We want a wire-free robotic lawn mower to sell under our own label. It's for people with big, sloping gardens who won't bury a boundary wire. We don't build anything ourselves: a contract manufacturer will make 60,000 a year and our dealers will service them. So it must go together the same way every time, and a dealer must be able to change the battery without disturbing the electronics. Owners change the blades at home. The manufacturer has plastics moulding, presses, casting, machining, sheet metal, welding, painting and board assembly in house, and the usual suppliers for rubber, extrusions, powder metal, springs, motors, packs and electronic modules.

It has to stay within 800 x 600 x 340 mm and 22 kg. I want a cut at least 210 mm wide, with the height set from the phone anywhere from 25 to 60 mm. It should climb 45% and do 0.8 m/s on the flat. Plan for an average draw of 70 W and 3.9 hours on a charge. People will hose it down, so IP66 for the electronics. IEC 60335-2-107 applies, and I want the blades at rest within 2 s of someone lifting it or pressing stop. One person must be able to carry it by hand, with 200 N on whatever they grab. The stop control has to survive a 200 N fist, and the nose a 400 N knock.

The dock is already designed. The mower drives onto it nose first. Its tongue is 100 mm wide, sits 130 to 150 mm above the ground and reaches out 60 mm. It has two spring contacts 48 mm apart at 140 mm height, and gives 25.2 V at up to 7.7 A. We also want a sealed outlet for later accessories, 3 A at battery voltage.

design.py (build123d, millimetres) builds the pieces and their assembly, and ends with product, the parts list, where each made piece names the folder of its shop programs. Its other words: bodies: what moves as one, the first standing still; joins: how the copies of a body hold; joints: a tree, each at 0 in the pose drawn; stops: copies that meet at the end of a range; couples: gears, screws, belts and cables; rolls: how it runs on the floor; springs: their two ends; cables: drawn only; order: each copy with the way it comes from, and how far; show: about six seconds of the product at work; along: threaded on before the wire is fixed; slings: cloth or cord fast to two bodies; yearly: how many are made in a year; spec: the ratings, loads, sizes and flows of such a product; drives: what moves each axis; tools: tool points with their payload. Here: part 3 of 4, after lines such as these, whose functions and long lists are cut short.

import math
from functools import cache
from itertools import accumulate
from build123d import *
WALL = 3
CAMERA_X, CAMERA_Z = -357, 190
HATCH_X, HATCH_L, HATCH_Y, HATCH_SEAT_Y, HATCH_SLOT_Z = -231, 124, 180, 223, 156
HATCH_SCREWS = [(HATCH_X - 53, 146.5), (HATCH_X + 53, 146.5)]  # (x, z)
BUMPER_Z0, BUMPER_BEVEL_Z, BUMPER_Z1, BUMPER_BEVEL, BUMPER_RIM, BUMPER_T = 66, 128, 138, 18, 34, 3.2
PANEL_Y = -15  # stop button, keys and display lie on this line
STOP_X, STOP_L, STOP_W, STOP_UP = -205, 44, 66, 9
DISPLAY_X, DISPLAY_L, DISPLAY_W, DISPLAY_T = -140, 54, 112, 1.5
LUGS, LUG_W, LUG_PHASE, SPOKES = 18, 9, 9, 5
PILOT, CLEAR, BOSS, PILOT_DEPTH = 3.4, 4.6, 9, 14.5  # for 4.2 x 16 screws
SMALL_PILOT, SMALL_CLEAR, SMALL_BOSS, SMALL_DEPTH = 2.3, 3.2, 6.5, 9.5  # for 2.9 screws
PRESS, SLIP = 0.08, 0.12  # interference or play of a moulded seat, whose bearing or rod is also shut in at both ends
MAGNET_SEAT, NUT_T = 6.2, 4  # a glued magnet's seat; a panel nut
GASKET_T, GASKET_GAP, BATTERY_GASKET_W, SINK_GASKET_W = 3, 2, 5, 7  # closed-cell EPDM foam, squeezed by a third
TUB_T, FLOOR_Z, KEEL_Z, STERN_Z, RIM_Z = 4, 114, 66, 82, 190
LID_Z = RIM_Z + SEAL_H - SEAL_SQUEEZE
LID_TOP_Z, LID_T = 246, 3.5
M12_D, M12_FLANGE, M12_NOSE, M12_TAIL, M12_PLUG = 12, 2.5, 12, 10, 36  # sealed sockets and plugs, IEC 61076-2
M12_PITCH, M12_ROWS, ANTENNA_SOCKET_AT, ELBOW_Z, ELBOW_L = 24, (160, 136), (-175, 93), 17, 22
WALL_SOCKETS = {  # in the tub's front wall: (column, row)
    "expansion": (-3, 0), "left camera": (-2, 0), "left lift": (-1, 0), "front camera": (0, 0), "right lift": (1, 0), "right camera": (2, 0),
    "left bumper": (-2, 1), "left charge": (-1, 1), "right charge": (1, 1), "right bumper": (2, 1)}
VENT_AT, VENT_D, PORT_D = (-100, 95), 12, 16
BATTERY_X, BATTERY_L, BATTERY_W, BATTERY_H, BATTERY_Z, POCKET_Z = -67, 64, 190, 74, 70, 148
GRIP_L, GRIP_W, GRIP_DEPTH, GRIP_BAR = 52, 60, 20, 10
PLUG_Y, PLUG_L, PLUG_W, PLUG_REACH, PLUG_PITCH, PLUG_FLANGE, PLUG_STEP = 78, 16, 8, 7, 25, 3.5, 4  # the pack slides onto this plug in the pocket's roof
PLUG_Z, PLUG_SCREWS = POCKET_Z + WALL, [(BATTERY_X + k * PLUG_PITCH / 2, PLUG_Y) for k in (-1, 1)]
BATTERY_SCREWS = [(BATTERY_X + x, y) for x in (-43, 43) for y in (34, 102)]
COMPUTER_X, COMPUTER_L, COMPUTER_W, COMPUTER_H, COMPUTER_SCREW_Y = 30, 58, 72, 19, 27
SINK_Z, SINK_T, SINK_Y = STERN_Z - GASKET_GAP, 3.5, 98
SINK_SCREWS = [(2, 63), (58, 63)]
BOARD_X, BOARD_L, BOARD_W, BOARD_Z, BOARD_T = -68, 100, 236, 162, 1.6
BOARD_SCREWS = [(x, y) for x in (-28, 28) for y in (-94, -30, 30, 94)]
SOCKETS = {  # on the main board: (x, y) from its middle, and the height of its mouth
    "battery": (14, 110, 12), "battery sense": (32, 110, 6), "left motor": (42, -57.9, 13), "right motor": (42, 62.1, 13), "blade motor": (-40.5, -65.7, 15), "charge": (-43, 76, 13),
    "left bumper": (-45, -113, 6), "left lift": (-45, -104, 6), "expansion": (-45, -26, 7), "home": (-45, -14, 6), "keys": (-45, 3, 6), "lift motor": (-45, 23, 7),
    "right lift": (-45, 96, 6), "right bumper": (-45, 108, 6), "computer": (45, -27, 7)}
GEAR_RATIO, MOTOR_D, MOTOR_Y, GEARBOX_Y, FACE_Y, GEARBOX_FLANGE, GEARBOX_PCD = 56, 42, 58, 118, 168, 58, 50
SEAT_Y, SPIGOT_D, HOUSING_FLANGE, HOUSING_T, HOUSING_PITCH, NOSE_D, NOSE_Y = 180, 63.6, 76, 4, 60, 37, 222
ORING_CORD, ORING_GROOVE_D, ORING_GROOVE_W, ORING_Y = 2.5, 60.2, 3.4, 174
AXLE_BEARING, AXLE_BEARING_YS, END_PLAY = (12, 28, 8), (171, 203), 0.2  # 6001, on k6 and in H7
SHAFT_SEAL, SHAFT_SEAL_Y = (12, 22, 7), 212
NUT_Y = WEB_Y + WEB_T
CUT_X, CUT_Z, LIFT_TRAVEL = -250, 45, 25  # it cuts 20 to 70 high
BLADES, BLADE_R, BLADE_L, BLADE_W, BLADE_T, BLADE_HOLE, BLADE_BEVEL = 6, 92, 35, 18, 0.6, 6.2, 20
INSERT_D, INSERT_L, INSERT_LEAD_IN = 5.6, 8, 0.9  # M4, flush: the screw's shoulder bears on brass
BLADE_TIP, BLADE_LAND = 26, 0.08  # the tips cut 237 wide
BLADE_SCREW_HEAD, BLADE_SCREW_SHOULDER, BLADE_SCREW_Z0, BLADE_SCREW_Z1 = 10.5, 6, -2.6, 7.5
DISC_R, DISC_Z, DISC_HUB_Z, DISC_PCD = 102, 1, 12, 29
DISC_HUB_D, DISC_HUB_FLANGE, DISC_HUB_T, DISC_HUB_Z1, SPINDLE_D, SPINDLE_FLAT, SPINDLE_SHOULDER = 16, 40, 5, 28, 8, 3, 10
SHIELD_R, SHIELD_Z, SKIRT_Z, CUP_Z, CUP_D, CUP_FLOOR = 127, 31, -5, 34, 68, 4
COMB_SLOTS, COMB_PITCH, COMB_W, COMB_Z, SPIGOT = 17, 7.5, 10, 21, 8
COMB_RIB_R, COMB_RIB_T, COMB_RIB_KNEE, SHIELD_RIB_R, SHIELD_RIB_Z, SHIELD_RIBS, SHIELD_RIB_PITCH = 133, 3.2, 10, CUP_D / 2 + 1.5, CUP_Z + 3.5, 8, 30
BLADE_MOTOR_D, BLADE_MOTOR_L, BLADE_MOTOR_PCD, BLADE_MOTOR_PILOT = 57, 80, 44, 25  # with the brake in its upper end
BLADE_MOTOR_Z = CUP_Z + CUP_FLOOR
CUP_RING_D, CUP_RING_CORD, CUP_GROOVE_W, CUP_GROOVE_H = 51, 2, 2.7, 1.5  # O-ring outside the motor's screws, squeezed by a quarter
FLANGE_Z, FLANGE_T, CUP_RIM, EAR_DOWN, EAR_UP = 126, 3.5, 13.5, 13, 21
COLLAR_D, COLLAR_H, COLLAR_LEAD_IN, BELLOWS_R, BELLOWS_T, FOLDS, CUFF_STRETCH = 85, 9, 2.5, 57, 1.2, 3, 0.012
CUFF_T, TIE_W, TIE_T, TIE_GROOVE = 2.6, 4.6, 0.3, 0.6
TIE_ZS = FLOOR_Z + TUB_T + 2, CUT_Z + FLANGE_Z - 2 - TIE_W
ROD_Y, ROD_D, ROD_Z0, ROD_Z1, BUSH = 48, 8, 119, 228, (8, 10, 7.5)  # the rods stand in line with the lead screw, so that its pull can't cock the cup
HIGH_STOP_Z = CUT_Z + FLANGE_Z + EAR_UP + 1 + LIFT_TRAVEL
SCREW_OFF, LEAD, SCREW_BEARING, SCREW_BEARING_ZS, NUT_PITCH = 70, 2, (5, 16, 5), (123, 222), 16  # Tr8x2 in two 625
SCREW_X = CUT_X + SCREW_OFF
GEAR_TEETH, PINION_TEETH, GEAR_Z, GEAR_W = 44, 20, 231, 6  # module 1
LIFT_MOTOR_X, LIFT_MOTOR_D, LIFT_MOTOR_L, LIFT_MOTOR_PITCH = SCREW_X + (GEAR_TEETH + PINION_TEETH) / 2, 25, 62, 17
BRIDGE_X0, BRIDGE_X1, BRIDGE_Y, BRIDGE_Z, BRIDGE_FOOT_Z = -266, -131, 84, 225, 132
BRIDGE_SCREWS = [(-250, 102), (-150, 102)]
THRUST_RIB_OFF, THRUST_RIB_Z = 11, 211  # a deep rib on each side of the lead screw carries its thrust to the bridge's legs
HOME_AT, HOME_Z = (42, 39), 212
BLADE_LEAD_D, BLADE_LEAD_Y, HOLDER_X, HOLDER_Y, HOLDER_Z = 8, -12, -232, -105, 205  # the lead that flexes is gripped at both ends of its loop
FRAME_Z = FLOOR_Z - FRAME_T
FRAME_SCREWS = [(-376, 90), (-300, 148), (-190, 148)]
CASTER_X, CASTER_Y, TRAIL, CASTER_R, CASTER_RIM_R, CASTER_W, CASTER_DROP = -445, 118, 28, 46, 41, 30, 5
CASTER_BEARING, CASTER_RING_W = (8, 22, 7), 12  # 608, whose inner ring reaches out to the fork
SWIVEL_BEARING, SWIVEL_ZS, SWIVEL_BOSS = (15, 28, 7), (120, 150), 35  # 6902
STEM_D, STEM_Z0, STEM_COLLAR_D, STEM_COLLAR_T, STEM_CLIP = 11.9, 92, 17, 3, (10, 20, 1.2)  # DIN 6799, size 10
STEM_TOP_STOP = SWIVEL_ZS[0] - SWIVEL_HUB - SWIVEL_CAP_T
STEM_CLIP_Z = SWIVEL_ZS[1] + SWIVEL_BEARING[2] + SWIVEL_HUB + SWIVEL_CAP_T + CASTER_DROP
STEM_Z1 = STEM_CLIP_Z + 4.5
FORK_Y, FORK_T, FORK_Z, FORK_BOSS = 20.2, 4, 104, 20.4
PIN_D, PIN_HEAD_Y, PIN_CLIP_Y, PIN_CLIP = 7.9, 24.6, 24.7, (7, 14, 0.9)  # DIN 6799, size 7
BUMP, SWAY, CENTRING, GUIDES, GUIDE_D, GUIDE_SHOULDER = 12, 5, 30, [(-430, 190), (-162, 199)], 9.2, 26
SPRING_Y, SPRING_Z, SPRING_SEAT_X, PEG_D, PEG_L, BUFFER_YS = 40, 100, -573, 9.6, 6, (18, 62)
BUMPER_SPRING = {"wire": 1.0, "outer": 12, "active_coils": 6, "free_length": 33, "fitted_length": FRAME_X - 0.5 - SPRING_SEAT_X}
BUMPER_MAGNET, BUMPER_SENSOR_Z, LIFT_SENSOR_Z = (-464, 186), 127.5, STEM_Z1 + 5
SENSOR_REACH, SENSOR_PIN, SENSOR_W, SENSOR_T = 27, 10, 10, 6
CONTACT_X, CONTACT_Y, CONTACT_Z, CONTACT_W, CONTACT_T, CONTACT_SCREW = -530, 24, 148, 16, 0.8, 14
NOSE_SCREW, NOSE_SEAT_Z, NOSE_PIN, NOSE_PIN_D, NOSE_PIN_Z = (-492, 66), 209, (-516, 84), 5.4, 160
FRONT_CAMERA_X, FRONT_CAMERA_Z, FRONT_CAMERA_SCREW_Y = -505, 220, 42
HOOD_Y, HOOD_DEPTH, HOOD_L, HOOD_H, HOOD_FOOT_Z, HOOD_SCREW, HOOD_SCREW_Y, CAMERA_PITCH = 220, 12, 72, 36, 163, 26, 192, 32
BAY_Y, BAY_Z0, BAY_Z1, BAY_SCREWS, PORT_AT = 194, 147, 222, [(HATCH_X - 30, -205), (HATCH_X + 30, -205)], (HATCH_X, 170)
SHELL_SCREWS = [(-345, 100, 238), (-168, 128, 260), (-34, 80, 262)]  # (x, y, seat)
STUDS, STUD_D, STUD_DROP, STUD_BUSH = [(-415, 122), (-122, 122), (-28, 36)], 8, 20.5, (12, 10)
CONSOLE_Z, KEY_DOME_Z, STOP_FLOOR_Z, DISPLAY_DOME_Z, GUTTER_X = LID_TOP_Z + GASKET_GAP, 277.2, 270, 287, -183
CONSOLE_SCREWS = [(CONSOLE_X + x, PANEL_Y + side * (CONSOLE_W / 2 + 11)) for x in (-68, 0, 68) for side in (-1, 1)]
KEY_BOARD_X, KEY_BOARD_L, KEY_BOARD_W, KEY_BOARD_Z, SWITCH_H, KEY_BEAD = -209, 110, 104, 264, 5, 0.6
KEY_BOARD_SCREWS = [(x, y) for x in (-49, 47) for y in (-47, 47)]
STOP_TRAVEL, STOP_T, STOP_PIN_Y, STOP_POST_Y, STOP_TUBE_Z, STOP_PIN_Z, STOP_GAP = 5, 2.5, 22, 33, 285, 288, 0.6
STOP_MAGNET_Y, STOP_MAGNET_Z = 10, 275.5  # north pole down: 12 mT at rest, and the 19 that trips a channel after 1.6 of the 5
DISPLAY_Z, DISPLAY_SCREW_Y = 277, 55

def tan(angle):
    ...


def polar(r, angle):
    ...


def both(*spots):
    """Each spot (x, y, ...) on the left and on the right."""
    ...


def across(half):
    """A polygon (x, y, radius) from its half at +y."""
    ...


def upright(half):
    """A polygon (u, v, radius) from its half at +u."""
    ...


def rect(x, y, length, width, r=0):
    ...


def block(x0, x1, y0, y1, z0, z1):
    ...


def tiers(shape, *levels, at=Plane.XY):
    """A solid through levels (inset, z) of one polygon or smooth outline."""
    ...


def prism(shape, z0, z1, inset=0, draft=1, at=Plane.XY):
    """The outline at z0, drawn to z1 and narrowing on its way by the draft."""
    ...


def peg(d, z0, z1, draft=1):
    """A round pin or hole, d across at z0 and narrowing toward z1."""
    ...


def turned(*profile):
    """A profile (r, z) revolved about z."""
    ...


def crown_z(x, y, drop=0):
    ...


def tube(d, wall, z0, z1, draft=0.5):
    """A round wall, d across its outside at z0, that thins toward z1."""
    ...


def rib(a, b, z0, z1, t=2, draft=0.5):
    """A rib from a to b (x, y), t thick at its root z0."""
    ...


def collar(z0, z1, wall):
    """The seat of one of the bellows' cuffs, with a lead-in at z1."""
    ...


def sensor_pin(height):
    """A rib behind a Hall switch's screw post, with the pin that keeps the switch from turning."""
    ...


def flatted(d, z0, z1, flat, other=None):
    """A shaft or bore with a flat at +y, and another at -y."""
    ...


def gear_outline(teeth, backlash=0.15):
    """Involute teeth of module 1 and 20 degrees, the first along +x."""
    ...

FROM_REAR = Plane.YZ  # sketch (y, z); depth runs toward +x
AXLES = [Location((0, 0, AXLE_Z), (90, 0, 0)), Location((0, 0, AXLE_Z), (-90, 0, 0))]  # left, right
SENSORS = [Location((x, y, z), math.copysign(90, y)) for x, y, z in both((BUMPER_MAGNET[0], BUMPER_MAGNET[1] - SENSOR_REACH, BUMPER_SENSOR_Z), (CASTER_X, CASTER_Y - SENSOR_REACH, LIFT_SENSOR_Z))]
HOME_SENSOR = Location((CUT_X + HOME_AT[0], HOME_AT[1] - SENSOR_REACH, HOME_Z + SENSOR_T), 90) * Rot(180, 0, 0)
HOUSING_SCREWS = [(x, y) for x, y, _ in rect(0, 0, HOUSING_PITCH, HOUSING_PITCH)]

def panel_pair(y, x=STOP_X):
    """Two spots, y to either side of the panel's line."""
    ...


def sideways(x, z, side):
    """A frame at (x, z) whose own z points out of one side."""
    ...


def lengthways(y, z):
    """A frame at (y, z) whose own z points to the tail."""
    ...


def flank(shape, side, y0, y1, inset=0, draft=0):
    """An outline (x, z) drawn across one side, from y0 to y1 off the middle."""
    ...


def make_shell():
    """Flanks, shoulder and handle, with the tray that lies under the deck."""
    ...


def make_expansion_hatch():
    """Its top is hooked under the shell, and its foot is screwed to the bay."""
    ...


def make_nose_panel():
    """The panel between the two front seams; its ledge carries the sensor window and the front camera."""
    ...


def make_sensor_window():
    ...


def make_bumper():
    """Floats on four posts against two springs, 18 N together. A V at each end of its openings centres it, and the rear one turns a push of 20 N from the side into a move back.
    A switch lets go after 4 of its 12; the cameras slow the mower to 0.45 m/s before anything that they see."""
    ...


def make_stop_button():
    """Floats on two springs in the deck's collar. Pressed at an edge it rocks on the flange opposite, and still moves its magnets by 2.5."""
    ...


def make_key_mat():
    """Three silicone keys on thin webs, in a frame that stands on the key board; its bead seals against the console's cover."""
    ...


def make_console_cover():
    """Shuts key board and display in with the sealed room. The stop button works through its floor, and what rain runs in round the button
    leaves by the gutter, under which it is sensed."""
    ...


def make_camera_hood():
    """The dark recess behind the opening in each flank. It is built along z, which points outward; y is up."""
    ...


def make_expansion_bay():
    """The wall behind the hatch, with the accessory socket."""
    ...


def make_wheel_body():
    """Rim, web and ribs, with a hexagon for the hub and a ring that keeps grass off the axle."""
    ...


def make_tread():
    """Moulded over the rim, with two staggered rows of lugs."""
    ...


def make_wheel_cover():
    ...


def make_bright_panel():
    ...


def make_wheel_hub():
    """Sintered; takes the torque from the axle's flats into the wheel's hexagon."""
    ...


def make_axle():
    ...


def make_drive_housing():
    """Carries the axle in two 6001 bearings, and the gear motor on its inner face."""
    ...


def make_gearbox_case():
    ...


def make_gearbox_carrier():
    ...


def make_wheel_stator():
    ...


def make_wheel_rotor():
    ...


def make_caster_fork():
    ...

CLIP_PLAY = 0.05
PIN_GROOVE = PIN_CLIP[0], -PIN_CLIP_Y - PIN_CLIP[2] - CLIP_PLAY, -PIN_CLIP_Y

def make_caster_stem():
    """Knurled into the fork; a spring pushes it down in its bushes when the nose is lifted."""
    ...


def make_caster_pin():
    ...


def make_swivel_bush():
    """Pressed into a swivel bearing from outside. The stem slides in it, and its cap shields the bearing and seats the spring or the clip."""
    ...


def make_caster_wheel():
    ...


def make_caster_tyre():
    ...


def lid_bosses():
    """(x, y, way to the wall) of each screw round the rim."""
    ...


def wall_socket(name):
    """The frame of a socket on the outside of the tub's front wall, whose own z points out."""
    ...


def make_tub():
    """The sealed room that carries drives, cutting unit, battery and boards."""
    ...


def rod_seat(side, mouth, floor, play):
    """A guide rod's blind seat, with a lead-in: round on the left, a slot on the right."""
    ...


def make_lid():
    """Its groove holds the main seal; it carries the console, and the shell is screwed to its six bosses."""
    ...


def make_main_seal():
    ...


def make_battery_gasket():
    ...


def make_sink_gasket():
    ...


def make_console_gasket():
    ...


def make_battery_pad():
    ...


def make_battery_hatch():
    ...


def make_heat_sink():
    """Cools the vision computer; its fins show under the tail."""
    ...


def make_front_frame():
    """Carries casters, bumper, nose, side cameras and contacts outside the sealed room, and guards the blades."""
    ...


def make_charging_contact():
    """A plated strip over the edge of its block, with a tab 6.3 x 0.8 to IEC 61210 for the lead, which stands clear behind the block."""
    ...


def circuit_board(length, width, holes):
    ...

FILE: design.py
BOARD_HOLES = [(x, y, SMALL_CLEAR) for x, y in BOARD_SCREWS]
BLADE_SOCKET_PEGS = [(SOCKETS["blade motor"][0] - 3.17, SOCKETS["blade motor"][1] + k * 16.57, 3) for k in (-1, 1)]  # Mega-Fit, 10 poles
KEY_BOARD_HOLES = [(x, y, SMALL_CLEAR) for x, y in KEY_BOARD_SCREWS] + both((STOP_X - KEY_BOARD_X, STOP_POST_Y, 6))


def make_main_board():
    return circuit_board(BOARD_L, BOARD_W, BOARD_HOLES + BLADE_SOCKET_PEGS)


def make_key_board():
    return circuit_board(KEY_BOARD_L, KEY_BOARD_W, KEY_BOARD_HOLES)


# ---------------------------------------------------------------- cutting unit and lift
def make_blade():
    """Swings on its screw; both long edges are ground, so that it cuts either way round."""
    run = (BLADE_T - BLADE_LAND) / tan(BLADE_BEVEL)
    with BuildPart() as blade:
        with BuildSketch():
            with Locations((BLADE_TIP - BLADE_L / 2, 0)):
                RectangleRounded(BLADE_L, BLADE_W, 0.5)
            Circle(BLADE_HOLE / 2, mode=Mode.SUBTRACT)
        extrude(amount=BLADE_T)
        add([prism([(side * BLADE_W / 2, BLADE_LAND, 0), (side * BLADE_W / 2, BLADE_T, 0), (side * (BLADE_W / 2 - run), BLADE_T, 0)], -20, 40, 0, 0, FROM_REAR) for side in (-1, 1)], mode=Mode.SUBTRACT)
    return blade.part


BLADE_SCREW_PROFILE = [(BLADE_SCREW_HEAD / 2 - 0.8, BLADE_SCREW_Z0), (BLADE_SCREW_HEAD / 2, BLADE_SCREW_Z0 + 0.8), (BLADE_SCREW_HEAD / 2, 0), (BLADE_SCREW_SHOULDER / 2, 0),
                       (BLADE_SCREW_SHOULDER / 2, DISC_Z), (2, DISC_Z), (2, BLADE_SCREW_Z1 - 0.5), (1.5, BLADE_SCREW_Z1)]
BLADE_SCREW_KEY, BLADE_SCREW_SOCKET = 3, 2.2


def make_blade_screw():
    """M4, with a shoulder that leaves the blade free."""
    with BuildPart() as screw:
        with BuildSketch(Plane.XZ):
            Polygon((0, BLADE_SCREW_Z0), *BLADE_SCREW_PROFILE, (0, BLADE_SCREW_Z1), align=None)
        revolve(axis=Axis.Z)
        with BuildSketch(Plane.XY.offset(BLADE_SCREW_Z0)):
            RegularPolygon(BLADE_SCREW_KEY / 2, 6, major_radius=False)
        extrude(amount=BLADE_SCREW_SOCKET, mode=Mode.SUBTRACT)
    return screw.part


def disc_face(rise):
    """(r, z) across the disc, rise over its underside."""
    return [(DISC_HUB_D / 2 + 0.1, DISC_HUB_Z - WALL + rise), (30 + rise * 0.15, DISC_HUB_Z - WALL + rise), (55 + rise * 0.15, DISC_Z + rise)]


def make_blade_disc():
    with BuildPart() as disc:
        with BuildSketch(Plane.XZ):
            Polygon(*disc_face(0), (DISC_R, DISC_Z), (DISC_R - 0.2, DISC_Z + 9), (DISC_R - 2.6, DISC_Z + 9), (DISC_R - 2.8, DISC_Z + WALL), *disc_face(WALL)[::-1], align=None)
        revolve(axis=Axis.Z)
        with PolarLocations(0, BLADES):
            add([Pos(BLADE_R, 0) * peg(2 * INSERT_D, DISC_Z + 1, DISC_Z + INSERT_L + WALL), flank([(36, 8.5, 0), (56, 3, 0), (DISC_R - 1, 3, 0), (DISC_R - 1, 9.5, 0), (36, 9.5, 0)], 1, -2, 2) & rib((0, 0), (110, 0), 2, 11, 2.2, 1)])
            add(Pos(BLADE_R, 0) * peg(INSERT_D, DISC_Z, DISC_Z + INSERT_L + 1, 0), mode=Mode.SUBTRACT)
        with PolarLocations(DISC_PCD / 2, 3, 90):
            Hole(2.25)
    return disc.part


def make_disc_hub():
    with BuildPart() as hub:
        add([peg(DISC_HUB_D, DISC_HUB_Z - WALL, DISC_HUB_Z1, 0), peg(DISC_HUB_FLANGE, DISC_HUB_Z, DISC_HUB_Z + DISC_HUB_T, 0)])
        add(flatted(SPINDLE_D + 0.06, 0, DISC_HUB_Z1, SPINDLE_FLAT + 0.03), mode=Mode.SUBTRACT)
        with PolarLocations(DISC_PCD / 2, 3, 90):  # M4
            Hole(2)
    return hub.part


def shield_face(rise):
    return [(10, SHIELD_Z + rise), (45 + rise * 0.1, SHIELD_Z + rise), (SHIELD_R - 9 + rise * 0.4, SHIELD_Z - 4 + rise), (SHIELD_R - 3.8 + rise, COMB_Z + 1 + rise * 0.4), (SHIELD_R - 3 + rise, SKIRT_Z)]


def comb_slots():
    """The grass comes through them upright; a finger doesn't."""
    return [Rot(0, 0, 180 + (k - COMB_SLOTS // 2) * COMB_PITCH) * prism(rect(SHIELD_R - 2, 0, 10, COMB_W), COMB_Z, SKIRT_Z - 1, 0, -1) for k in range(COMB_SLOTS)]


def comb_rib():
    """Backs a tooth of the comb, and runs on over the roof to the cup."""
    inside = [(r, z, 0) for r, z in [(SHIELD_RIB_R, SHIELD_Z + WALL / 2), *shield_face(WALL / 2)[1:]]]
    outside = [(COMB_RIB_R, SKIRT_Z, 0), (COMB_RIB_R - (SHIELD_RIB_Z - SKIRT_Z) * tan(1), SHIELD_RIB_Z, COMB_RIB_KNEE), (SHIELD_RIB_R, SHIELD_RIB_Z, 0)]
    return flank(inside + outside, 1, -2, 2) & rib((0, 0), (COMB_RIB_R + 2, 0), SKIRT_Z, SHIELD_RIB_Z + 2, COMB_RIB_T, 0.6)


def make_shield():
    """Rides with the disc. Its skirt reaches below the blades all round, at every height of cut, and is a comb in front."""
    with BuildPart() as shield:
        with BuildSketch(Plane.XZ):
            Polygon(*shield_face(0), *shield_face(WALL)[::-1], align=None)
        revolve(axis=Axis.Z)
        add([tube(24.4, 2.2, SHIELD_Z, DISC_HUB_Z + DISC_HUB_T + 2, 1), tube(CUP_D + 5, 2.3, CUP_Z, CUP_Z + 4, 1)])  # anti-wrap collar; pilot for the cup
        with PolarLocations(0, SHIELD_RIBS, -(SHIELD_RIBS - 1) / 2 * SHIELD_RIB_PITCH, SHIELD_RIBS * SHIELD_RIB_PITCH):
            add(flank([(SHIELD_RIB_R, CUP_Z - 1.5, 0), (46, CUP_Z - 1.5, 0), (116, CUP_Z - 5, 0), (115, CUP_Z - 2, 0), (SHIELD_RIB_R, SHIELD_RIB_Z, 0)], 1, -2, 2) & rib((0, 0), (130, 0), 28, 39, 2.4, 0.6))
        with PolarLocations(0, COMB_SLOTS + 1, 180 - COMB_SLOTS / 2 * COMB_PITCH, (COMB_SLOTS + 1) * COMB_PITCH):  # a rib on each tooth
            add(comb_rib())
        with PolarLocations(BLADE_MOTOR_PCD / 2, 4, 45):
            add(peg(SPIGOT + 0.3, SHIELD_Z, CUP_Z, -1), mode=Mode.SUBTRACT)
        add(comb_slots(), mode=Mode.SUBTRACT)
    return shield.part


def cup_body(wall):
    return peg(CUP_D - 2 * wall, CUP_Z + wall * CUP_FLOOR / WALL, FLANGE_Z + (CUP_RIM if wall else 1), -1)


def cup_casting():
    """The die casting, before its holes are cut."""
    top, low, high, rim = FLANGE_Z + FLANGE_T, FLANGE_Z - EAR_DOWN, FLANGE_Z + EAR_UP, FLANGE_Z + CUP_RIM
    with BuildPart() as cup:
        add([cup_body(0), peg(CUP_D + 3.4, top, rim, 1.5), prism(across([(-47, 20, 30), (-20, 47, 30), (SCREW_OFF + 12, ROD_Y + 12, 11)]), top, FLANGE_Z, 0, 3), collar(FLANGE_Z, FLANGE_Z - COLLAR_H, 3)])
        add([rib(a, b, top, top + 9, 3, 2.5) for side in (-1, 1) for a, b in (((14, side * 30), (SCREW_OFF, side * ROD_Y)), ((31, side * 13), (SCREW_OFF + 6, side * 15)), ((SCREW_OFF, side * 14), (SCREW_OFF, side * ROD_Y)))])
        with Locations(*both((SCREW_OFF, ROD_Y))):
            add([peg(17, top, high, 1.5), peg(17, top, low, 1.5)])
        with Locations(*both((SCREW_OFF, NUT_PITCH / 2))):
            add(peg(SMALL_BOSS + 0.5, FLANGE_Z, FLANGE_Z - 3, 3))
        with Locations(HOME_AT):
            add(peg(11, top, top + 10, 2))
            add([peg(MAGNET_SEAT + 0.3, top + 10, top + 7, 3), peg(5, top + 7, top + 1, 4)], mode=Mode.SUBTRACT)
        with PolarLocations(BLADE_MOTOR_PCD / 2, 4, 45):  # spigots through the shield, so that the motor's screws bear on metal
            add(peg(SPIGOT, CUP_Z, SHIELD_Z, 3))
            add(peg(5, BLADE_MOTOR_Z, SHIELD_Z, 3), mode=Mode.SUBTRACT)
        add([cup_body(WALL), peg(BLADE_MOTOR_PILOT + 0.5, BLADE_MOTOR_Z, CUP_Z, 3), Pos(SCREW_OFF, 0) * peg(10.5, top, FLANGE_Z - 4, -3)], mode=Mode.SUBTRACT)
        add(tube(CUP_RING_D - 0.2 + 2 * CUP_GROOVE_W, CUP_GROOVE_W, BLADE_MOTOR_Z, BLADE_MOTOR_Z - CUP_GROOVE_H, 3), mode=Mode.SUBTRACT)
        # two fingers grip the motor's lead
        add([tube(CUP_D + 2.6, 2.3, rim, rim + 8, 2) & prism(rect(-CUP_D / 2, BLADE_LEAD_Y + side * (BLADE_LEAD_D / 2 + 2), 20, 4), rim, rim + 8, 0, 3) for side in (-1, 1)])
    return cup.part

def make_motor_cup():
    """Holds the blade motor and slides on the two rods. Being of aluminium, it leads the motor's 21 W and the brake's 2 W into the air over the disc: 0.5 W/K, a rise of 46 K."""
    low, high, r = FLANGE_Z - EAR_DOWN, FLANGE_Z + EAR_UP, BUSH[1] / 2
    with BuildPart() as cup:
        add(cup_casting())
        with Locations(*both((SCREW_OFF, ROD_Y))):  # 10 H7 for the wrapped bushes
            add(turned((0, low), (r + 0.5, low), (r, low + 0.5), (r, high - 0.5), (r + 0.5, high), (0, high)), mode=Mode.SUBTRACT)
        with Locations(*both((SCREW_OFF, NUT_PITCH / 2))):  # M3
            add(peg(3, FLANGE_Z + FLANGE_T, FLANGE_Z - 3, 0), mode=Mode.SUBTRACT)
    return cup.part


def bellows_wall(out):
    """(r, z) up the bellows, out from its inside."""
    z0, z1, r = FLOOR_Z + TUB_T, CUT_Z + FLANGE_Z, COLLAR_D / 2 * (1 - CUFF_STRETCH)
    step = (z1 - z0 - 2 * COLLAR_H - 2) / (2 * FOLDS)
    folds = [((BELLOWS_R - 2.8 if k % 2 else r) + out * 2.3, z0 + COLLAR_H + 1 + k * step) for k in range(1, 2 * FOLDS)]
    cuff = r + out * CUFF_T / BELLOWS_T
    return [(cuff, z0), (cuff, z0 + COLLAR_H + 1 - out * 0.4), *folds, (cuff, z1 - COLLAR_H - 1 + out * 0.4), (cuff, z1)]


def make_bellows():
    """Seals the moving cup to the tub; its cuffs are stretched over the two collars, and tied."""
    with BuildPart() as bellows:
        with BuildSketch(Plane.XZ):
            Polygon(*bellows_wall(0), *bellows_wall(BELLOWS_T)[::-1], align=None)
            with Locations(*[(bellows_wall(BELLOWS_T)[0][0], z + TIE_W / 2) for z in TIE_ZS]):  # grooves for the ties
                Rectangle(2 * TIE_GROOVE, TIE_W + 0.1, mode=Mode.SUBTRACT)
        revolve(axis=Axis.Z)
    return bellows.part


def make_bellows_tie():
    r = bellows_wall(BELLOWS_T)[0][0] - TIE_GROOVE - 0.05
    with BuildPart() as tie:
        add([tube(2 * (r + TIE_T), TIE_T, 0, TIE_W, 0), block(-r - 0.1, -r - 3.5, -4, 4, 0, TIE_W)])
    return tie.part


def bridge_arch(wall):
    """The bridge seen from the front, wall under its outside."""
    knee = BRIDGE_Y + WALL - wall
    half = [(112 + wall, BRIDGE_FOOT_Z - 10, 0), (112 + wall, BRIDGE_FOOT_Z + WALL - wall, 0), (knee + (BRIDGE_Z - BRIDGE_FOOT_Z) * tan(2), BRIDGE_FOOT_Z + WALL - wall, 1.5 + wall),
            (knee, BRIDGE_Z + WALL - wall, 5 - wall)]
    return prism(upright(half), BRIDGE_X0 - 10, BRIDGE_X1 + 10, 0, 0, FROM_REAR)


def make_lift_bridge():
    """Holds the rods' and the lead screw's upper ends, the lift motor and the home sensor."""
    top, seat, r = BRIDGE_Z + WALL, SCREW_BEARING_ZS[1], (SCREW_BEARING[1] - PRESS) / 2
    with BuildPart() as bridge:
        add(bridge_arch(0) & prism(rect((BRIDGE_X0 + BRIDGE_X1) / 2, 0, BRIDGE_X1 - BRIDGE_X0, 240), top + 2, 120, 0, -0.6))
        for x in (-232, -200, -168):  # gussets
            add([prism([(side * (BRIDGE_Y + 1), BRIDGE_FOOT_Z + 1, 0), (side * 110, BRIDGE_FOOT_Z + 1, 0), (side * (BRIDGE_Y + 2), BRIDGE_Z - 8, 0)], x - 3, x + 3, 0, 0, FROM_REAR)
                 & rib((x, -120), (x, 120), BRIDGE_FOOT_Z, BRIDGE_Z, 3.2, 0.55) for side in (-1, 1)])
        add(rib((HOLDER_X, HOLDER_Y - BLADE_LEAD_D / 2 - 3), (HOLDER_X, -BRIDGE_Y), BRIDGE_FOOT_Z + WALL, HOLDER_Z + 4, 3.4, 0.55))  # a fork for the blade motor's lead
        add([bridge_arch(WALL), prism(rect(HOLDER_X, HOLDER_Y, 8, BLADE_LEAD_D), HOLDER_Z - BLADE_LEAD_D / 2, HOLDER_Z + 5, 0, -1)], mode=Mode.SUBTRACT)
        add([rib((x, -BRIDGE_Y - 1), (x, BRIDGE_Y + 1), BRIDGE_Z + 1, BRIDGE_Z - 6, 2.2, 0.6) for x in (BRIDGE_X0 + 3, -220)])
        add([rib((x, -BRIDGE_Y - 1), (x, BRIDGE_Y + 1), BRIDGE_Z + 1, THRUST_RIB_Z, 2.2, 0.6) for x in (SCREW_X - THRUST_RIB_OFF, SCREW_X + THRUST_RIB_OFF)])
        with Locations(*both((SCREW_X, ROD_Y))):
            add([peg(ROD_D + 7, BRIDGE_Z, HIGH_STOP_Z), peg(ROD_D + 7, top, top + WALL)])
        add([rod_seat(side, HIGH_STOP_Z, ROD_Z1 + 0.3, 0.15) for side in (-1, 1)], mode=Mode.SUBTRACT)
        with Locations((SCREW_X, 0)):
            add([peg(23, BRIDGE_Z, seat), peg(23, top, top + 2)])
            add(turned((0, seat), (r + 0.5, seat), (r, seat + 0.5), (r, seat + 5), (5.5, seat + 5), (5.5, top + 2), (0, top + 2)), mode=Mode.SUBTRACT)
        with Locations(HOME_SENSOR):
            drop = BRIDGE_Z - HOME_Z - SENSOR_T
            add([peg(SMALL_BOSS, -drop, 0), sensor_pin(drop)])
            add(peg(SMALL_PILOT, 0, -drop - WALL, 0), mode=Mode.SUBTRACT)
        with Locations((LIFT_MOTOR_X, 0, top)):
            Hole(3.6, WALL)
            with GridLocations(0, LIFT_MOTOR_PITCH, 1, 2):
                Hole(1.7, WALL)
        with Locations(*[(x, y, BRIDGE_FOOT_Z + WALL) for x, y in both(*BRIDGE_SCREWS)]):
            Hole(CLEAR / 2, WALL)
    return bridge.part


def make_lift_gear():
    with BuildPart() as gear:
        with BuildSketch(Plane.XY.offset(GEAR_Z)):
            add(gear_outline(GEAR_TEETH))
        extrude(amount=GEAR_W)
        add(turned((5.5, GEAR_Z + 2.5), (GEAR_TEETH / 2 - 4, GEAR_Z + 2.5), (GEAR_TEETH / 2 - 3.8, GEAR_Z + GEAR_W), (5.3, GEAR_Z + GEAR_W)), mode=Mode.SUBTRACT)
        add(peg(8.2, GEAR_Z, SCREW_BEARING_ZS[1] + SCREW_BEARING[2]))
        add(flatted(5.06, 220, 240, 2.03), mode=Mode.SUBTRACT)
    return gear.part


def make_lift_pinion():
    with BuildPart() as pinion:
        with BuildSketch(Plane.XY.offset(GEAR_Z)):
            add(gear_outline(PINION_TEETH).rotate(Axis.Z, 180 / PINION_TEETH))
        extrude(amount=GEAR_W)
        add(turned((4.4, GEAR_Z + 2.5), (6.4, GEAR_Z + 2.5), (6.6, GEAR_Z + GEAR_W), (4.2, GEAR_Z + GEAR_W)), mode=Mode.SUBTRACT)
        add(flatted(3.96, 220, 240, 1.48), mode=Mode.SUBTRACT)
    return pinion.part


def make_lead_screw():
    """The lower bearing is pressed onto it and slips into the tub; the upper one is pressed into the bridge and slips over it."""
    low, high = SCREW_BEARING_ZS[0] + SCREW_BEARING[2], SCREW_BEARING_ZS[1]
    with BuildPart() as screw:
        add([peg(5, SCREW_BEARING_ZS[0], low, 0), peg(8, low, high, 0), peg(4.98, high, high + SCREW_BEARING[2], 0), flatted(4.98, high, GEAR_Z + GEAR_W + 2.5, 2)])
        add(tube(6, 1.4, GEAR_Z + GEAR_W + 0.1, GEAR_Z + GEAR_W + 0.75, 0), mode=Mode.SUBTRACT)
    return screw.part


def make_lead_nut():
    top = FLANGE_Z + FLANGE_T
    with BuildPart() as nut:
        add([peg(22, top, top + 3.5, 0), peg(10.2, top - 11.5, top, 0)])
        with Locations((0, 0, top)):
            Hole(4.03)
            with PolarLocations(NUT_PITCH / 2, 4):
                Hole(1.75)
    return nut.part


def make_lift_motor():
    with BuildPart() as motor:
        add([peg(LIFT_MOTOR_D, -LIFT_MOTOR_L, 0, 0), peg(7, 0, 2.5, 0)])
        add([peg(4.06, -10, 3, 0), peg(8.1, -10, -6, 0)], mode=Mode.SUBTRACT)
        with GridLocations(0, LIFT_MOTOR_PITCH, 1, 2):
            Hole(1.5, 5)
    return motor.part


def make_lift_motor_shaft():
    with BuildPart() as shaft:
        add([peg(8, -9.95, -6.05, 0), peg(4, -7, GEAR_Z - BRIDGE_Z, 0), flatted(4, 0, GEAR_Z + GEAR_W - BRIDGE_Z, 1.5)])
    return shaft.part


def make_blade_stator():
    z = BLADE_MOTOR_Z
    with BuildPart() as stator:
        add([peg(BLADE_MOTOR_D, z, z + BLADE_MOTOR_L, 0), peg(BLADE_MOTOR_PILOT, z - 3, z, 0)])
        add([peg(30, z + 12, z + BLADE_MOTOR_L - 24, 0), peg(SPINDLE_SHOULDER + 0.06, z - 3, z + BLADE_MOTOR_L - 4, 0)], mode=Mode.SUBTRACT)
        with PolarLocations(BLADE_MOTOR_PCD / 2, 4, 45):
            add(peg(4, z, z + 9, 0), mode=Mode.SUBTRACT)
    return stator.part


SPINDLE_END = DISC_HUB_Z - WALL + 0.5


def make_blade_rotor():
    z = BLADE_MOTOR_Z
    with BuildPart() as rotor:
        add([peg(29.4, z + 12.1, z + BLADE_MOTOR_L - 24.1, 0), peg(SPINDLE_SHOULDER, DISC_HUB_Z1, z + BLADE_MOTOR_L - 5, 0), flatted(SPINDLE_D, SPINDLE_END, DISC_HUB_Z1, SPINDLE_FLAT)])
        add(peg(4, SPINDLE_END, SPINDLE_END + 11, 0), mode=Mode.SUBTRACT)
    return rotor.part


# ---------------------------------------------------------------- bought parts
def make_screw(d, length, head, height):
    with BuildPart() as screw:
        add([peg(d, 0, -length, 0), peg(head, 0, height, 0)])
        chamfer(screw.edges().sort_by(Axis.Z)[-1], height / 3)
    return screw.part


def make_ring(bore, outside, width):
    with BuildPart() as ring_:
        with BuildSketch():
            Circle(outside / 2)
            Circle(bore / 2, mode=Mode.SUBTRACT)
        extrude(amount=width)
    return ring_.part


def make_bearing_rings(bore, outside, width, inner_width=None):
    race = bore + 0.32 * (outside - bore)
    return make_ring(bore, race, inner_width or width), make_ring(race + 0.6, outside, width)


def make_rod(d, length):
    with BuildPart() as rod:
        add(peg(d, 0, length, 0))
        chamfer(rod.edges().filter_by(GeomType.CIRCLE), 0.2)
    return rod.part


def make_clip(groove, outside, t):
    with BuildPart() as clip:
        add(make_ring(groove, outside, t))
        add(block(0, outside, -0.4 * groove, 0.4 * groove, 0, t), mode=Mode.SUBTRACT)
    return clip.part


def make_lock_nut():
    with BuildPart() as nut:
        with BuildSketch():
            RegularPolygon(6.5, 6, major_radius=False)
        extrude(amount=6.8)
        add(peg(12.2, 6.8, 9.2, 0))
        Hole(4)
    return nut.part


def make_panel_nut(d, across_flats):
    with BuildPart() as nut:
        with BuildSketch():
            RegularPolygon(across_flats / 2, 6, major_radius=False)
            Circle(d / 2, mode=Mode.SUBTRACT)
        extrude(amount=NUT_T)
    return nut.part


def make_o_ring(bore, cord):
    with BuildPart() as o_ring:
        Torus((bore + cord) / 2, cord / 2)
    return o_ring.part


def make_guide_bush():
    bore, outside, length = BUSH
    with BuildPart() as bush:
        add([peg(outside + 0.04, 0, 1 - length, 0), peg(15, 0, 1, 0)])
        Hole(bore / 2 + 0.03)
    return bush.part


def make_insert():
    with BuildPart() as insert:
        add(peg(INSERT_D, 0, INSERT_L, 0))
        add([peg(4, 0, INSERT_L, 0), peg(4.2, 0, INSERT_LEAD_IN, 0)], mode=Mode.SUBTRACT)
    return insert.part


def make_hall_sensor():
    """A potted switch with a screw and a pin; it senses SENSOR_REACH along x from the screw, at half its thickness.
    Its magnet gives 42 mT at the bumper (under 22 from 4 off its place), 51 at a caster (11 dropped), and 28 at 1.2 under the lift's upper stop."""
    with BuildPart() as sensor:
        with BuildSketch():
            with Locations(((SENSOR_REACH - SENSOR_PIN) / 2, 0)):
                SlotOverall(SENSOR_REACH + SENSOR_PIN + SENSOR_W, SENSOR_W)
            with Locations((0, 0), (-SENSOR_PIN, 0)):
                Circle(SMALL_CLEAR / 2, mode=Mode.SUBTRACT)
        extrude(amount=SENSOR_T)
    return sensor.part


def make_battery():
    with BuildPart() as pack:
        add(prism(rect(0, 0, BATTERY_L, BATTERY_W, 5), 0, BATTERY_H, 0, 0))
        chamfer(pack.edges().group_by(Axis.Z)[-1], 1.5)
        step = BATTERY_H - PLUG_STEP  # its socket lies in a step at one end
        add(block(-BATTERY_L, BATTERY_L, PLUG_Y - PLUG_W, BATTERY_W, step, BATTERY_H), mode=Mode.SUBTRACT)
        add(tiers(rect(0, PLUG_Y, PLUG_L, PLUG_W, 1.5), (-1, step), (-0.15, step - 1), (-0.15, step - PLUG_REACH - 1)), mode=Mode.SUBTRACT)
        add(prism(rect(0, 0, GRIP_L, GRIP_W, 8), 0, GRIP_DEPTH, 0, 0) - block(-GRIP_BAR / 2, GRIP_BAR / 2, -GRIP_W, GRIP_W, 0, 5), mode=Mode.SUBTRACT)  # it is drawn out by this bar
    return pack.part


def make_battery_plug():
    tip = BATTERY_Z + BATTERY_H - PLUG_STEP - PLUG_REACH - PLUG_Z
    with BuildPart() as plug_:
        add([tiers(rect(0, 0, PLUG_L, PLUG_W, 1.5), (1, tip), (0, tip + 1.5), (0, 8)), prism(rect(0, 0, PLUG_PITCH + 8, PLUG_W, 3), 0, PLUG_FLANGE, 0, 0)])
        with GridLocations(PLUG_PITCH, 0, 2, 1):
            Hole(SMALL_CLEAR / 2)
    return plug_.part


COMPUTER_SOCKETS = {"main board": (-12, -13), "left camera": (12, -13), "antenna": (-12, 0), "front camera": (-12, 13), "right camera": (12, 13)}


def make_computer():
    with BuildPart() as computer:
        add([prism(rect(0, 0, COMPUTER_L, COMPUTER_W, 3), 0, 3, 0, 0), prism(rect(0, 0, COMPUTER_L, 40, 3), 3, COMPUTER_H - 5, 0, 0)])
        with Locations(*COMPUTER_SOCKETS.values()):
            add(block(-4.5, 4.5, -4, 4, COMPUTER_H - 5, COMPUTER_H))
        with Locations(*both((0, COMPUTER_SCREW_Y))):
            Hole(SMALL_CLEAR / 2)
    return computer.part


def make_side_camera():
    """Sealed, with its lens along +z and its flange on z = 0."""
    with BuildPart() as camera:
        add([prism(rect(0, 0, CAMERA_PITCH + 8, 10, 3), 0, -2.5, 0, 0), prism(rect(0, 0, 22, 22, 3), 0, -10, 0, 0), peg(14, 0, 13, 0)])
        fillet(camera.edges().sort_by(Axis.Z)[-1], 3)
        with GridLocations(CAMERA_PITCH, 0, 2, 1):
            Hole(SMALL_CLEAR / 2)
    return camera.part


def make_front_camera():
    with BuildPart() as camera:
        add([prism(rect(0, 0, 10, 2 * FRONT_CAMERA_SCREW_Y + 10, 3), 0, 2.5, 0, 0), prism(rect(3, 0, 20, 68, 3), 0, 16, 0, 0)])
        add([lengthways(y, 8) * peg(d, -6, -11, 0) for y, d in ((0, 13), (-21, 8), (21, 8))])  # lens, and the range sensor's two eyes
        with Locations(*both((0, FRONT_CAMERA_SCREW_Y))):
            Hole(SMALL_CLEAR / 2)
    return camera.part


def make_display():
    with BuildPart() as display:
        add([prism(rect(0, 0, 44, 2 * DISPLAY_SCREW_Y + 8, 3), 0, BOARD_T, 0, 0), prism(rect(0, 0, 42, 100, 2), BOARD_T, 7, 0, 0)])
        with Locations(*both((0, DISPLAY_SCREW_Y))):
            Hole(SMALL_CLEAR / 2)
    return display.part


def make_antenna():
    with BuildPart() as antenna:
        add([prism(rect(0, 0, 58, 58, 6), 0, 4, 0, 0), prism(rect(0, 0, 45, 45, 3), 4, 9, 0, 0), prism(rect(0, 0, 34, 34, 3), 9, 13, 0, 0)])
    return antenna.part


def make_vent():
    with BuildPart() as vent:
        add([peg(17, 0, 5, 0), peg(VENT_D, 0, -10, 0)])
        chamfer(vent.edges().sort_by(Axis.Z)[0], 0.8)
    return vent.part


def make_port():
    with BuildPart() as port:
        add([peg(20, 0, 3, 0), peg(14, 3, 13, 0), peg(PORT_D, 0, -10, 0)])
        add(peg(10, 5, 13, 0), mode=Mode.SUBTRACT)
    return port.part


def make_m12_socket():
    with BuildPart() as socket:
        add([peg(17, 0, M12_FLANGE, 0), peg(M12_D, -M12_TAIL, M12_NOSE, 0)])
        chamfer(socket.edges().group_by(Axis.Z)[0] + socket.edges().group_by(Axis.Z)[-1], 0.8)
    return socket.part


def make_m12_plug():
    with BuildPart() as plug_:
        add([peg(15, M12_FLANGE + 1, M12_PLUG - 10, 0), peg(12, M12_PLUG - 10, M12_PLUG, 12)])
        add(peg(M12_D, 0, M12_NOSE, 0), mode=Mode.SUBTRACT)
    return plug_.part


def make_m12_elbow():
    """Its lead leaves along -x."""
    with BuildPart() as plug_:
        add([peg(15, M12_FLANGE + 1, ELBOW_Z + 6, 0), lengthways(0, ELBOW_Z) * peg(10, 0, -ELBOW_L, 4)])
        add(peg(M12_D, 0, M12_NOSE, 0), mode=Mode.SUBTRACT)
    return plug_.part


# ---------------------------------------------------------------- places
FLIP = Rot(180, 0, 0)
CUTTER = Pos(CUT_X, 0, CUT_Z)
CASTERS = [Pos(x, y) for x, y in both((CASTER_X, CASTER_Y))]
CASTER_AXLES = [caster * Pos(TRAIL, 0, CASTER_R) * Rot(-90 * side, 0, 0) for caster, side in zip(CASTERS, (-1, 1))]
HOODS = [Pos(CAMERA_X, side * HOOD_Y, CAMERA_Z) * Rot(0, 0, 90 + 90 * side) * Rot(90, 0, 0) for side in (-1, 1)]
BLADE_PLACES = [CUTTER * Rot(0, 0, 360 * k / BLADES) * Pos(BLADE_R, 0) for k in range(BLADES)]
STOP_SPRING = {"wire": 0.6, "outer": 6, "active_coils": 8, "free_length": 19, "fitted_length": STOP_TUBE_Z - STOP_FLOOR_Z}
CASTER_SPRING = {"wire": 1.4, "outer": 24, "active_coils": 4, "free_length": 20, "fitted_length": STEM_TOP_STOP - FORK_Z}  # 5.5 N on the lawn, 2 dropped


def make_spring(spring):
    return make_ring(spring["outer"] - 2 * spring["wire"], spring["outer"], spring["fitted_length"])


def make_bumper_spring():
    return make_spring(BUMPER_SPRING)


def make_stop_spring():
    return make_spring(STOP_SPRING)


def make_caster_spring():
    return make_spring(CASTER_SPRING)


def at(spots, z):
    return [Pos(x, y, z) for x, y, *_ in spots]


def circle(r, count, start, z):
    return [Pos(*polar(r, start + 360 * k / count), z) for k in range(count)]


if __name__ == "__main__":
    HERE = Location()
    screw, short_screw = make_screw(4.2, 16, 8, 3.5), make_screw(4.2, 13, 8, 3.5)
    small_screw, long_small_screw = make_screw(2.9, 9.5, 5.5, 2.4), make_screw(2.9, 13, 5.5, 2.4)
    gearbox_screw, lift_motor_screw, nut_screw = make_screw(4, 12, 7, 4), make_screw(3, 6, 5.7, 1.65), make_screw(3, 10, 5.5, 3)
    blade_motor_screw, disc_screw, spindle_screw = (make_screw(4, length, 7.6, 2.2) for length in (16, 8, 10))
    axle_inner, axle_outer = make_bearing_rings(*AXLE_BEARING)
    caster_inner, caster_outer = make_bearing_rings(*CASTER_BEARING, CASTER_RING_W)
    swivel_inner, swivel_outer = make_bearing_rings(*SWIVEL_BEARING)
    screw_inner, screw_outer = make_bearing_rings(*SCREW_BEARING)
    wheel_body, tread, wheel_cover, bright_panel, wheel_hub = make_wheel_body(), make_tread(), make_wheel_cover(), make_bright_panel(), make_wheel_hub()
    axle, housing, o_ring, shaft_seal = make_axle(), make_drive_housing(), make_o_ring(ORING_GROOVE_D - 0.2, ORING_CORD), make_ring(SHAFT_SEAL[0], SHAFT_SEAL[1] + 0.25, SHAFT_SEAL[2])
    gearbox, carrier, stator, rotor = make_gearbox_case(), make_gearbox_carrier(), make_wheel_stator(), make_wheel_rotor()
    lock_nut, wheel_washer, guide_washer, wide_washer = make_lock_nut(), make_ring(8.4, 24, 2), make_ring(5.3, 25, 1.5), make_ring(4.3, 12, 1)
    fork, stem, caster_pin, caster_wheel, caster_tyre = make_caster_fork(), make_caster_stem(), make_caster_pin(), make_caster_wheel(), make_caster_tyre()
    stem_clip, pin_clip, swivel_bush, magnet, sensor = make_clip(*STEM_CLIP), make_clip(*PIN_CLIP), make_swivel_bush(), make_rod(6, 3), make_hall_sensor()
    blade, blade_screw, insert, rod, bush = make_blade(), make_blade_screw(), make_insert(), make_rod(ROD_D, ROD_Z1 - ROD_Z0), make_guide_bush()
    m12_socket, m12_plug, m12_nut = make_m12_socket(), make_m12_plug(), make_panel_nut(M12_D, 15)
    bellows_tie, contact, hood, side_camera = make_bellows_tie(), make_charging_contact(), make_camera_hood(), make_side_camera()
    bumper_spring, stop_spring, caster_spring = make_bumper_spring(), make_stop_spring(), make_caster_spring()
    deck_bush, deck_screw = make_ring(STUD_D - 0.2, STUD_BUSH[0] + 0.3, STUD_BUSH[1]), make_screw(4.2, 25, 8, 3.5)
    swivel_places = [caster * Pos(0, 0, z) for caster in CASTERS for z in SWIVEL_ZS]
    caster_bearing_places = [place * turn * Pos(0, 0, CASTER_W / 2 - CASTER_BEARING[2]) for place in CASTER_AXLES for turn in (FLIP, HERE)]
    wall_places = [wall_socket(name) for name in WALL_SOCKETS]
    axle_bearing_places = [place * Pos(0, 0, z) for place in AXLES for z in AXLE_BEARING_YS]
    assembly = Compound(children=[
        HERE * make_tub(),  # Tub-1
        HERE * make_lid(),  # Lid-1
        HERE * make_main_seal(),  # Main seal-1
        *[place * screw for place in at(lid_bosses(), LID_Z + LID_T)],  # Lid screw
        *[place * m12_socket for place in wall_places],  # Wall socket
        *[place * Pos(0, 0, -TUB_T - NUT_T) * m12_nut for place in wall_places],  # Wall nut
        *[place * m12_plug for place in wall_places],  # Wall plug
        Pos(*ANTENNA_SOCKET_AT, LID_TOP_Z) * m12_socket,  # Antenna socket-1
        Pos(*ANTENNA_SOCKET_AT, LID_TOP_Z - LID_T - NUT_T) * m12_nut,  # Antenna nut-1
        Pos(*ANTENNA_SOCKET_AT, LID_TOP_Z) * make_m12_elbow(),  # Antenna plug-1
        Pos(*VENT_AT, LID_TOP_Z) * make_vent(),  # Breather vent-1
        Pos(*VENT_AT, LID_TOP_Z - LID_T - NUT_T) * m12_nut,  # Vent nut-1
        Pos(BATTERY_X, 0, BATTERY_Z) * make_battery(),  # Battery-1
        Pos(BATTERY_X, PLUG_Y, PLUG_Z) * make_battery_plug(),  # Battery plug-1
        *[place * small_screw for place in at(PLUG_SCREWS, PLUG_Z + PLUG_FLANGE)],  # Plug screw
        Pos(0, 0, BATTERY_Z + BATTERY_H) * make_battery_pad(),  # Battery pad-1
        Pos(0, 0, KEEL_Z - GASKET_GAP) * make_battery_gasket(),  # Battery gasket-1
        HERE * make_battery_hatch(),  # Battery hatch-1
        *[place * FLIP * screw for place in at(both(*BATTERY_SCREWS), KEEL_Z - GASKET_GAP - WALL)],  # Battery screw
        HERE * make_heat_sink(),  # Heat sink-1
        Pos(0, 0, SINK_Z) * make_sink_gasket(),  # Sink gasket-1
        *[place * FLIP * screw for place in at(both(*SINK_SCREWS), SINK_Z - SINK_T)],  # Sink screw
        Pos(COMPUTER_X, 0, SINK_Z) * make_computer(),  # Vision computer-1
        *[place * small_screw for place in at(both((COMPUTER_X, COMPUTER_SCREW_Y)), SINK_Z + 3)],  # Computer screw
        Pos(BOARD_X, 0, BOARD_Z) * make_main_board(),  # Main board-1
        *[Pos(BOARD_X, 0) * place * small_screw for place in at(BOARD_SCREWS, BOARD_Z + BOARD_T)],  # Board screw
        *[place * housing for place in AXLES],  # Drive housing
        *[place * Pos(0, 0, ORING_Y) * o_ring for place in AXLES],  # Housing O-ring
        *[place * Pos(0, 0, SHAFT_SEAL_Y) * shaft_seal for place in AXLES],  # Shaft seal
        *[place * axle_outer for place in axle_bearing_places],  # Axle bearing outer
        *[place * axle_inner for place in axle_bearing_places],  # Axle bearing inner
        *[place * axle for place in AXLES],  # Axle
        *[place * gearbox for place in AXLES],  # Gearbox case
        *[place * carrier for place in AXLES],  # Planet carrier
        *[place * stator for place in AXLES],  # Wheel motor stator
        *[place * rotor for place in AXLES],  # Wheel motor rotor
        *[place * spot * FLIP * gearbox_screw for place in AXLES for spot in circle(GEARBOX_PCD / 2, 4, 0, FACE_Y - 4)],  # Gearbox screw
        *[place * spot * screw for place in AXLES for spot in at(HOUSING_SCREWS, SEAT_Y + HOUSING_T)],  # Housing screw
        *[place * wheel_hub for place in AXLES],  # Wheel hub
        *[place * wheel_body for place in AXLES],  # Wheel body
        *[place * tread for place in AXLES],  # Tread
        *[place * Pos(0, 0, NUT_Y) * wheel_washer for place in AXLES],  # Wheel washer
        *[place * Pos(0, 0, NUT_Y + 2) * lock_nut for place in AXLES],  # Wheel nut
        *[place * wheel_cover for place in AXLES],  # Wheel cover
        *[place * Rot(0, 0, 360 * k / SPOKES) * bright_panel for place in AXLES for k in range(SPOKES)],  # Bright panel
        *[place * rod for place in at(both((SCREW_X, ROD_Y)), ROD_Z0)],  # Guide rod
        Pos(CUT_X, 0) * make_bellows(),  # Bellows-1
        *[Pos(CUT_X, 0, z) * bellows_tie for z in TIE_ZS],  # Bellows tie
        CUTTER * make_motor_cup(),  # Motor cup-1
        *[CUTTER * place * bush for place in at(both((SCREW_OFF, ROD_Y)), FLANGE_Z + EAR_UP)],  # Guide bush
        *[CUTTER * place * FLIP * bush for place in at(both((SCREW_OFF, ROD_Y)), FLANGE_Z - EAR_DOWN)],  # Guide bush
        CUTTER * Pos(*HOME_AT, FLANGE_Z + FLANGE_T + 7) * magnet,  # Home magnet-1
        CUTTER * Pos(SCREW_OFF, 0) * make_lead_nut(),  # Lead nut-1
        *[CUTTER * place * nut_screw for place in at(both((SCREW_OFF, NUT_PITCH / 2)), FLANGE_Z + FLANGE_T + 3.5)],  # Nut screw
        Pos(SCREW_X, 0) * make_lead_screw(),  # Lead screw-1
        *[Pos(SCREW_X, 0, z) * screw_outer for z in SCREW_BEARING_ZS],  # Screw bearing outer
        *[Pos(SCREW_X, 0, z) * screw_inner for z in SCREW_BEARING_ZS],  # Screw bearing inner
        HERE * make_lift_bridge(),  # Lift bridge-1
        *[place * screw for place in at(both(*BRIDGE_SCREWS), BRIDGE_FOOT_Z + WALL)],  # Bridge screw
        Pos(LIFT_MOTOR_X, 0, BRIDGE_Z) * make_lift_motor(),  # Lift motor-1
        Pos(LIFT_MOTOR_X, 0, BRIDGE_Z) * make_lift_motor_shaft(),  # Lift motor shaft-1
        *[place * lift_motor_screw for place in at(both((LIFT_MOTOR_X, LIFT_MOTOR_PITCH / 2)), BRIDGE_Z + WALL)],  # Lift motor screw
        Pos(LIFT_MOTOR_X, 0) * make_lift_pinion(),  # Lift pinion-1
        Pos(SCREW_X, 0) * make_lift_gear(),  # Lift gear-1
        Pos(SCREW_X, 0, GEAR_Z + GEAR_W + 0.12) * make_clip(3.2, 7, 0.6),  # Gear clip-1
        CUTTER * Pos(0, 0, BLADE_MOTOR_Z - CUP_GROOVE_H / 2) * make_o_ring(CUP_RING_D, CUP_RING_CORD),  # Cup O-ring-1
        CUTTER * make_blade_stator(),  # Blade motor stator-1
        CUTTER * make_blade_rotor(),  # Blade motor rotor-1
        CUTTER * make_shield(),  # Shield-1
        *[CUTTER * place * wide_washer for place in circle(BLADE_MOTOR_PCD / 2, 4, 45, SHIELD_Z - 1)],  # Shield washer
        *[CUTTER * place * FLIP * blade_motor_screw for place in circle(BLADE_MOTOR_PCD / 2, 4, 45, SHIELD_Z - 1)],  # Blade motor screw
        CUTTER * make_disc_hub(),  # Disc hub-1
        CUTTER * Pos(0, 0, DISC_HUB_Z - WALL - 1) * wide_washer,  # Spindle washer-1
        CUTTER * Pos(0, 0, DISC_HUB_Z - WALL - 1) * FLIP * spindle_screw,  # Spindle screw-1
        CUTTER * make_blade_disc(),  # Blade disc-1
        *[CUTTER * place * FLIP * disc_screw for place in circle(DISC_PCD / 2, 3, 90, DISC_HUB_Z - WALL)],  # Disc screw
        *[place * Pos(0, 0, DISC_Z) * insert for place in BLADE_PLACES],  # Blade insert
        *[place * blade for place in BLADE_PLACES],  # Blade
        *[place * blade_screw for place in BLADE_PLACES],  # Blade screw
        HERE * make_front_frame(),  # Front frame-1
        *[place * FLIP * screw for place in at(both(*FRAME_SCREWS), FRAME_Z)],  # Frame screw
        *[place * swivel_outer for place in swivel_places],  # Swivel bearing outer
        *[place * swivel_inner for place in swivel_places],  # Swivel bearing inner
        *[place * end * swivel_bush for place in CASTERS for end in (Pos(0, 0, SWIVEL_ZS[0]), Pos(0, 0, SWIVEL_ZS[1] + SWIVEL_BEARING[2]) * FLIP)],  # Swivel bush
        *[place * stem for place in CASTERS],  # Caster stem
        *[place * Pos(0, 0, STEM_CLIP_Z) * stem_clip for place in CASTERS],  # Stem clip
        *[place * Pos(0, 0, STEM_Z1) * magnet for place in CASTERS],  # Stem magnet
        *[place * fork for place in CASTERS],  # Caster fork
        *[place * Pos(0, 0, FORK_Z) * caster_spring for place in CASTERS],  # Caster spring
        *[place * caster_pin for place in CASTER_AXLES],  # Caster pin
        *[place * Pos(0, 0, PIN_GROOVE[1] + CLIP_PLAY / 2) * pin_clip for place in CASTER_AXLES],  # Pin clip
        *[place * caster_outer for place in caster_bearing_places],  # Caster bearing outer
        *[place * caster_inner for place in caster_bearing_places],  # Caster bearing inner
        *[place * caster_wheel for place in CASTER_AXLES],  # Caster wheel
        *[place * caster_tyre for place in CASTER_AXLES],  # Caster tyre
        *[place * sensor for place in [*SENSORS, HOME_SENSOR]],  # Hall sensor
        *[place * Pos(0, 0, SENSOR_T) * long_small_screw for place in [*SENSORS, HOME_SENSOR]],  # Sensor screw
        *[place * contact for place in at(both((CONTACT_X, CONTACT_Y)), CONTACT_Z)],  # Charging contact
        *[place * small_screw for place in at(both((CONTACT_X + CONTACT_SCREW, CONTACT_Y)), CONTACT_Z + CONTACT_T)],  # Contact screw
        HERE * make_bumper(),  # Bumper-1
        *[place * magnet for place in at(both(BUMPER_MAGNET), BUMPER_Z1 - 2)],  # Bumper magnet
        *[lengthways(side * SPRING_Y, SPRING_Z) * Pos(0, 0, SPRING_SEAT_X) * bumper_spring for side in (-1, 1)],  # Bumper spring
        *[place * guide_washer for place in at(both(*GUIDES), BUMPER_Z1 + 0.3)],  # Guide washer
        *[place * short_screw for place in at(both(*GUIDES), BUMPER_Z1 + 1.8)],  # Guide screw
        *[place * hood for place in HOODS],  # Camera hood

        *[place * Pos(0, 0, -HOOD_DEPTH - 10) * side_camera for place in HOODS],  # Side camera
        *[place * Pos(k * CAMERA_PITCH / 2, 0, -HOOD_DEPTH - 12.5) * FLIP * small_screw for place in HOODS for k in (-1, 1)],  # Side camera screw
        *[Pos(CAMERA_X + k * HOOD_SCREW, side * HOOD_SCREW_Y, HOOD_FOOT_Z + WALL - 0.1) * screw for side in (-1, 1) for k in (-1, 1)],  # Hood screw
        HERE * make_expansion_bay(),  # Expansion bay-1
        sideways(*PORT_AT, -1) * Pos(0, 0, BAY_Y) * make_port(),  # Expansion socket-1
        sideways(*PORT_AT, -1) * Pos(0, 0, BAY_Y - WALL - NUT_T) * make_panel_nut(PORT_D, 19),  # Socket nut-1
        *[place * screw for place in at(BAY_SCREWS, BAY_Z0 + WALL - 0.1)],  # Bay screw
        HERE * make_nose_panel(),  # Nose panel-1
        *[place * screw for place in at(both(NOSE_SCREW), NOSE_SEAT_Z + WALL)],  # Nose screw
        HERE * make_sensor_window(),  # Sensor window-1
        Pos(FRONT_CAMERA_X, 0, FRONT_CAMERA_Z) * make_front_camera(),  # Front camera-1
        *[place * small_screw for place in at(both((FRONT_CAMERA_X, FRONT_CAMERA_SCREW_Y)), FRONT_CAMERA_Z + 2.5)],  # Front camera screw
        HERE * make_shell(),  # Shell-1
        *[Pos(x, y, seat + WALL) * screw for x, y, seat in both(*SHELL_SCREWS)],  # Shell screw
        HERE * make_expansion_hatch(),  # Expansion hatch-1
        *[sideways(x, z, -1) * Pos(0, 0, HATCH_SEAT_Y) * screw for x, z in HATCH_SCREWS],  # Hatch screw
        *[Pos(x, y, crown_z(x, y) - STUD_DROP) * deck_bush for x, y in both(*STUDS)],  # Deck bush
        Pos(KEY_BOARD_X, PANEL_Y, KEY_BOARD_Z) * make_key_board(),  # Key board-1
        *[Pos(KEY_BOARD_X, PANEL_Y) * place * small_screw for place in at(KEY_BOARD_SCREWS, KEY_BOARD_Z + BOARD_T)],  # Key board screw
        Pos(DISPLAY_X, PANEL_Y, DISPLAY_Z) * make_display(),  # Display-1
        *[place * small_screw for place in at(panel_pair(DISPLAY_SCREW_Y, DISPLAY_X), DISPLAY_Z + BOARD_T)],  # Display screw
        HERE * make_key_mat(),  # Key mat-1
        Pos(0, 0, LID_TOP_Z) * make_console_gasket(),  # Console gasket-1
        HERE * make_console_cover(),  # Console cover-1
        *[place * long_small_screw for place in at(CONSOLE_SCREWS, CONSOLE_Z + WALL)],  # Console screw
        *[place * stop_spring for place in at(panel_pair(STOP_PIN_Y), STOP_FLOOR_Z)],  # Stop spring
        HERE * make_stop_button(),  # Stop button-1
        *[place * magnet for place in at(panel_pair(STOP_MAGNET_Y), STOP_MAGNET_Z)],  # Stop magnet
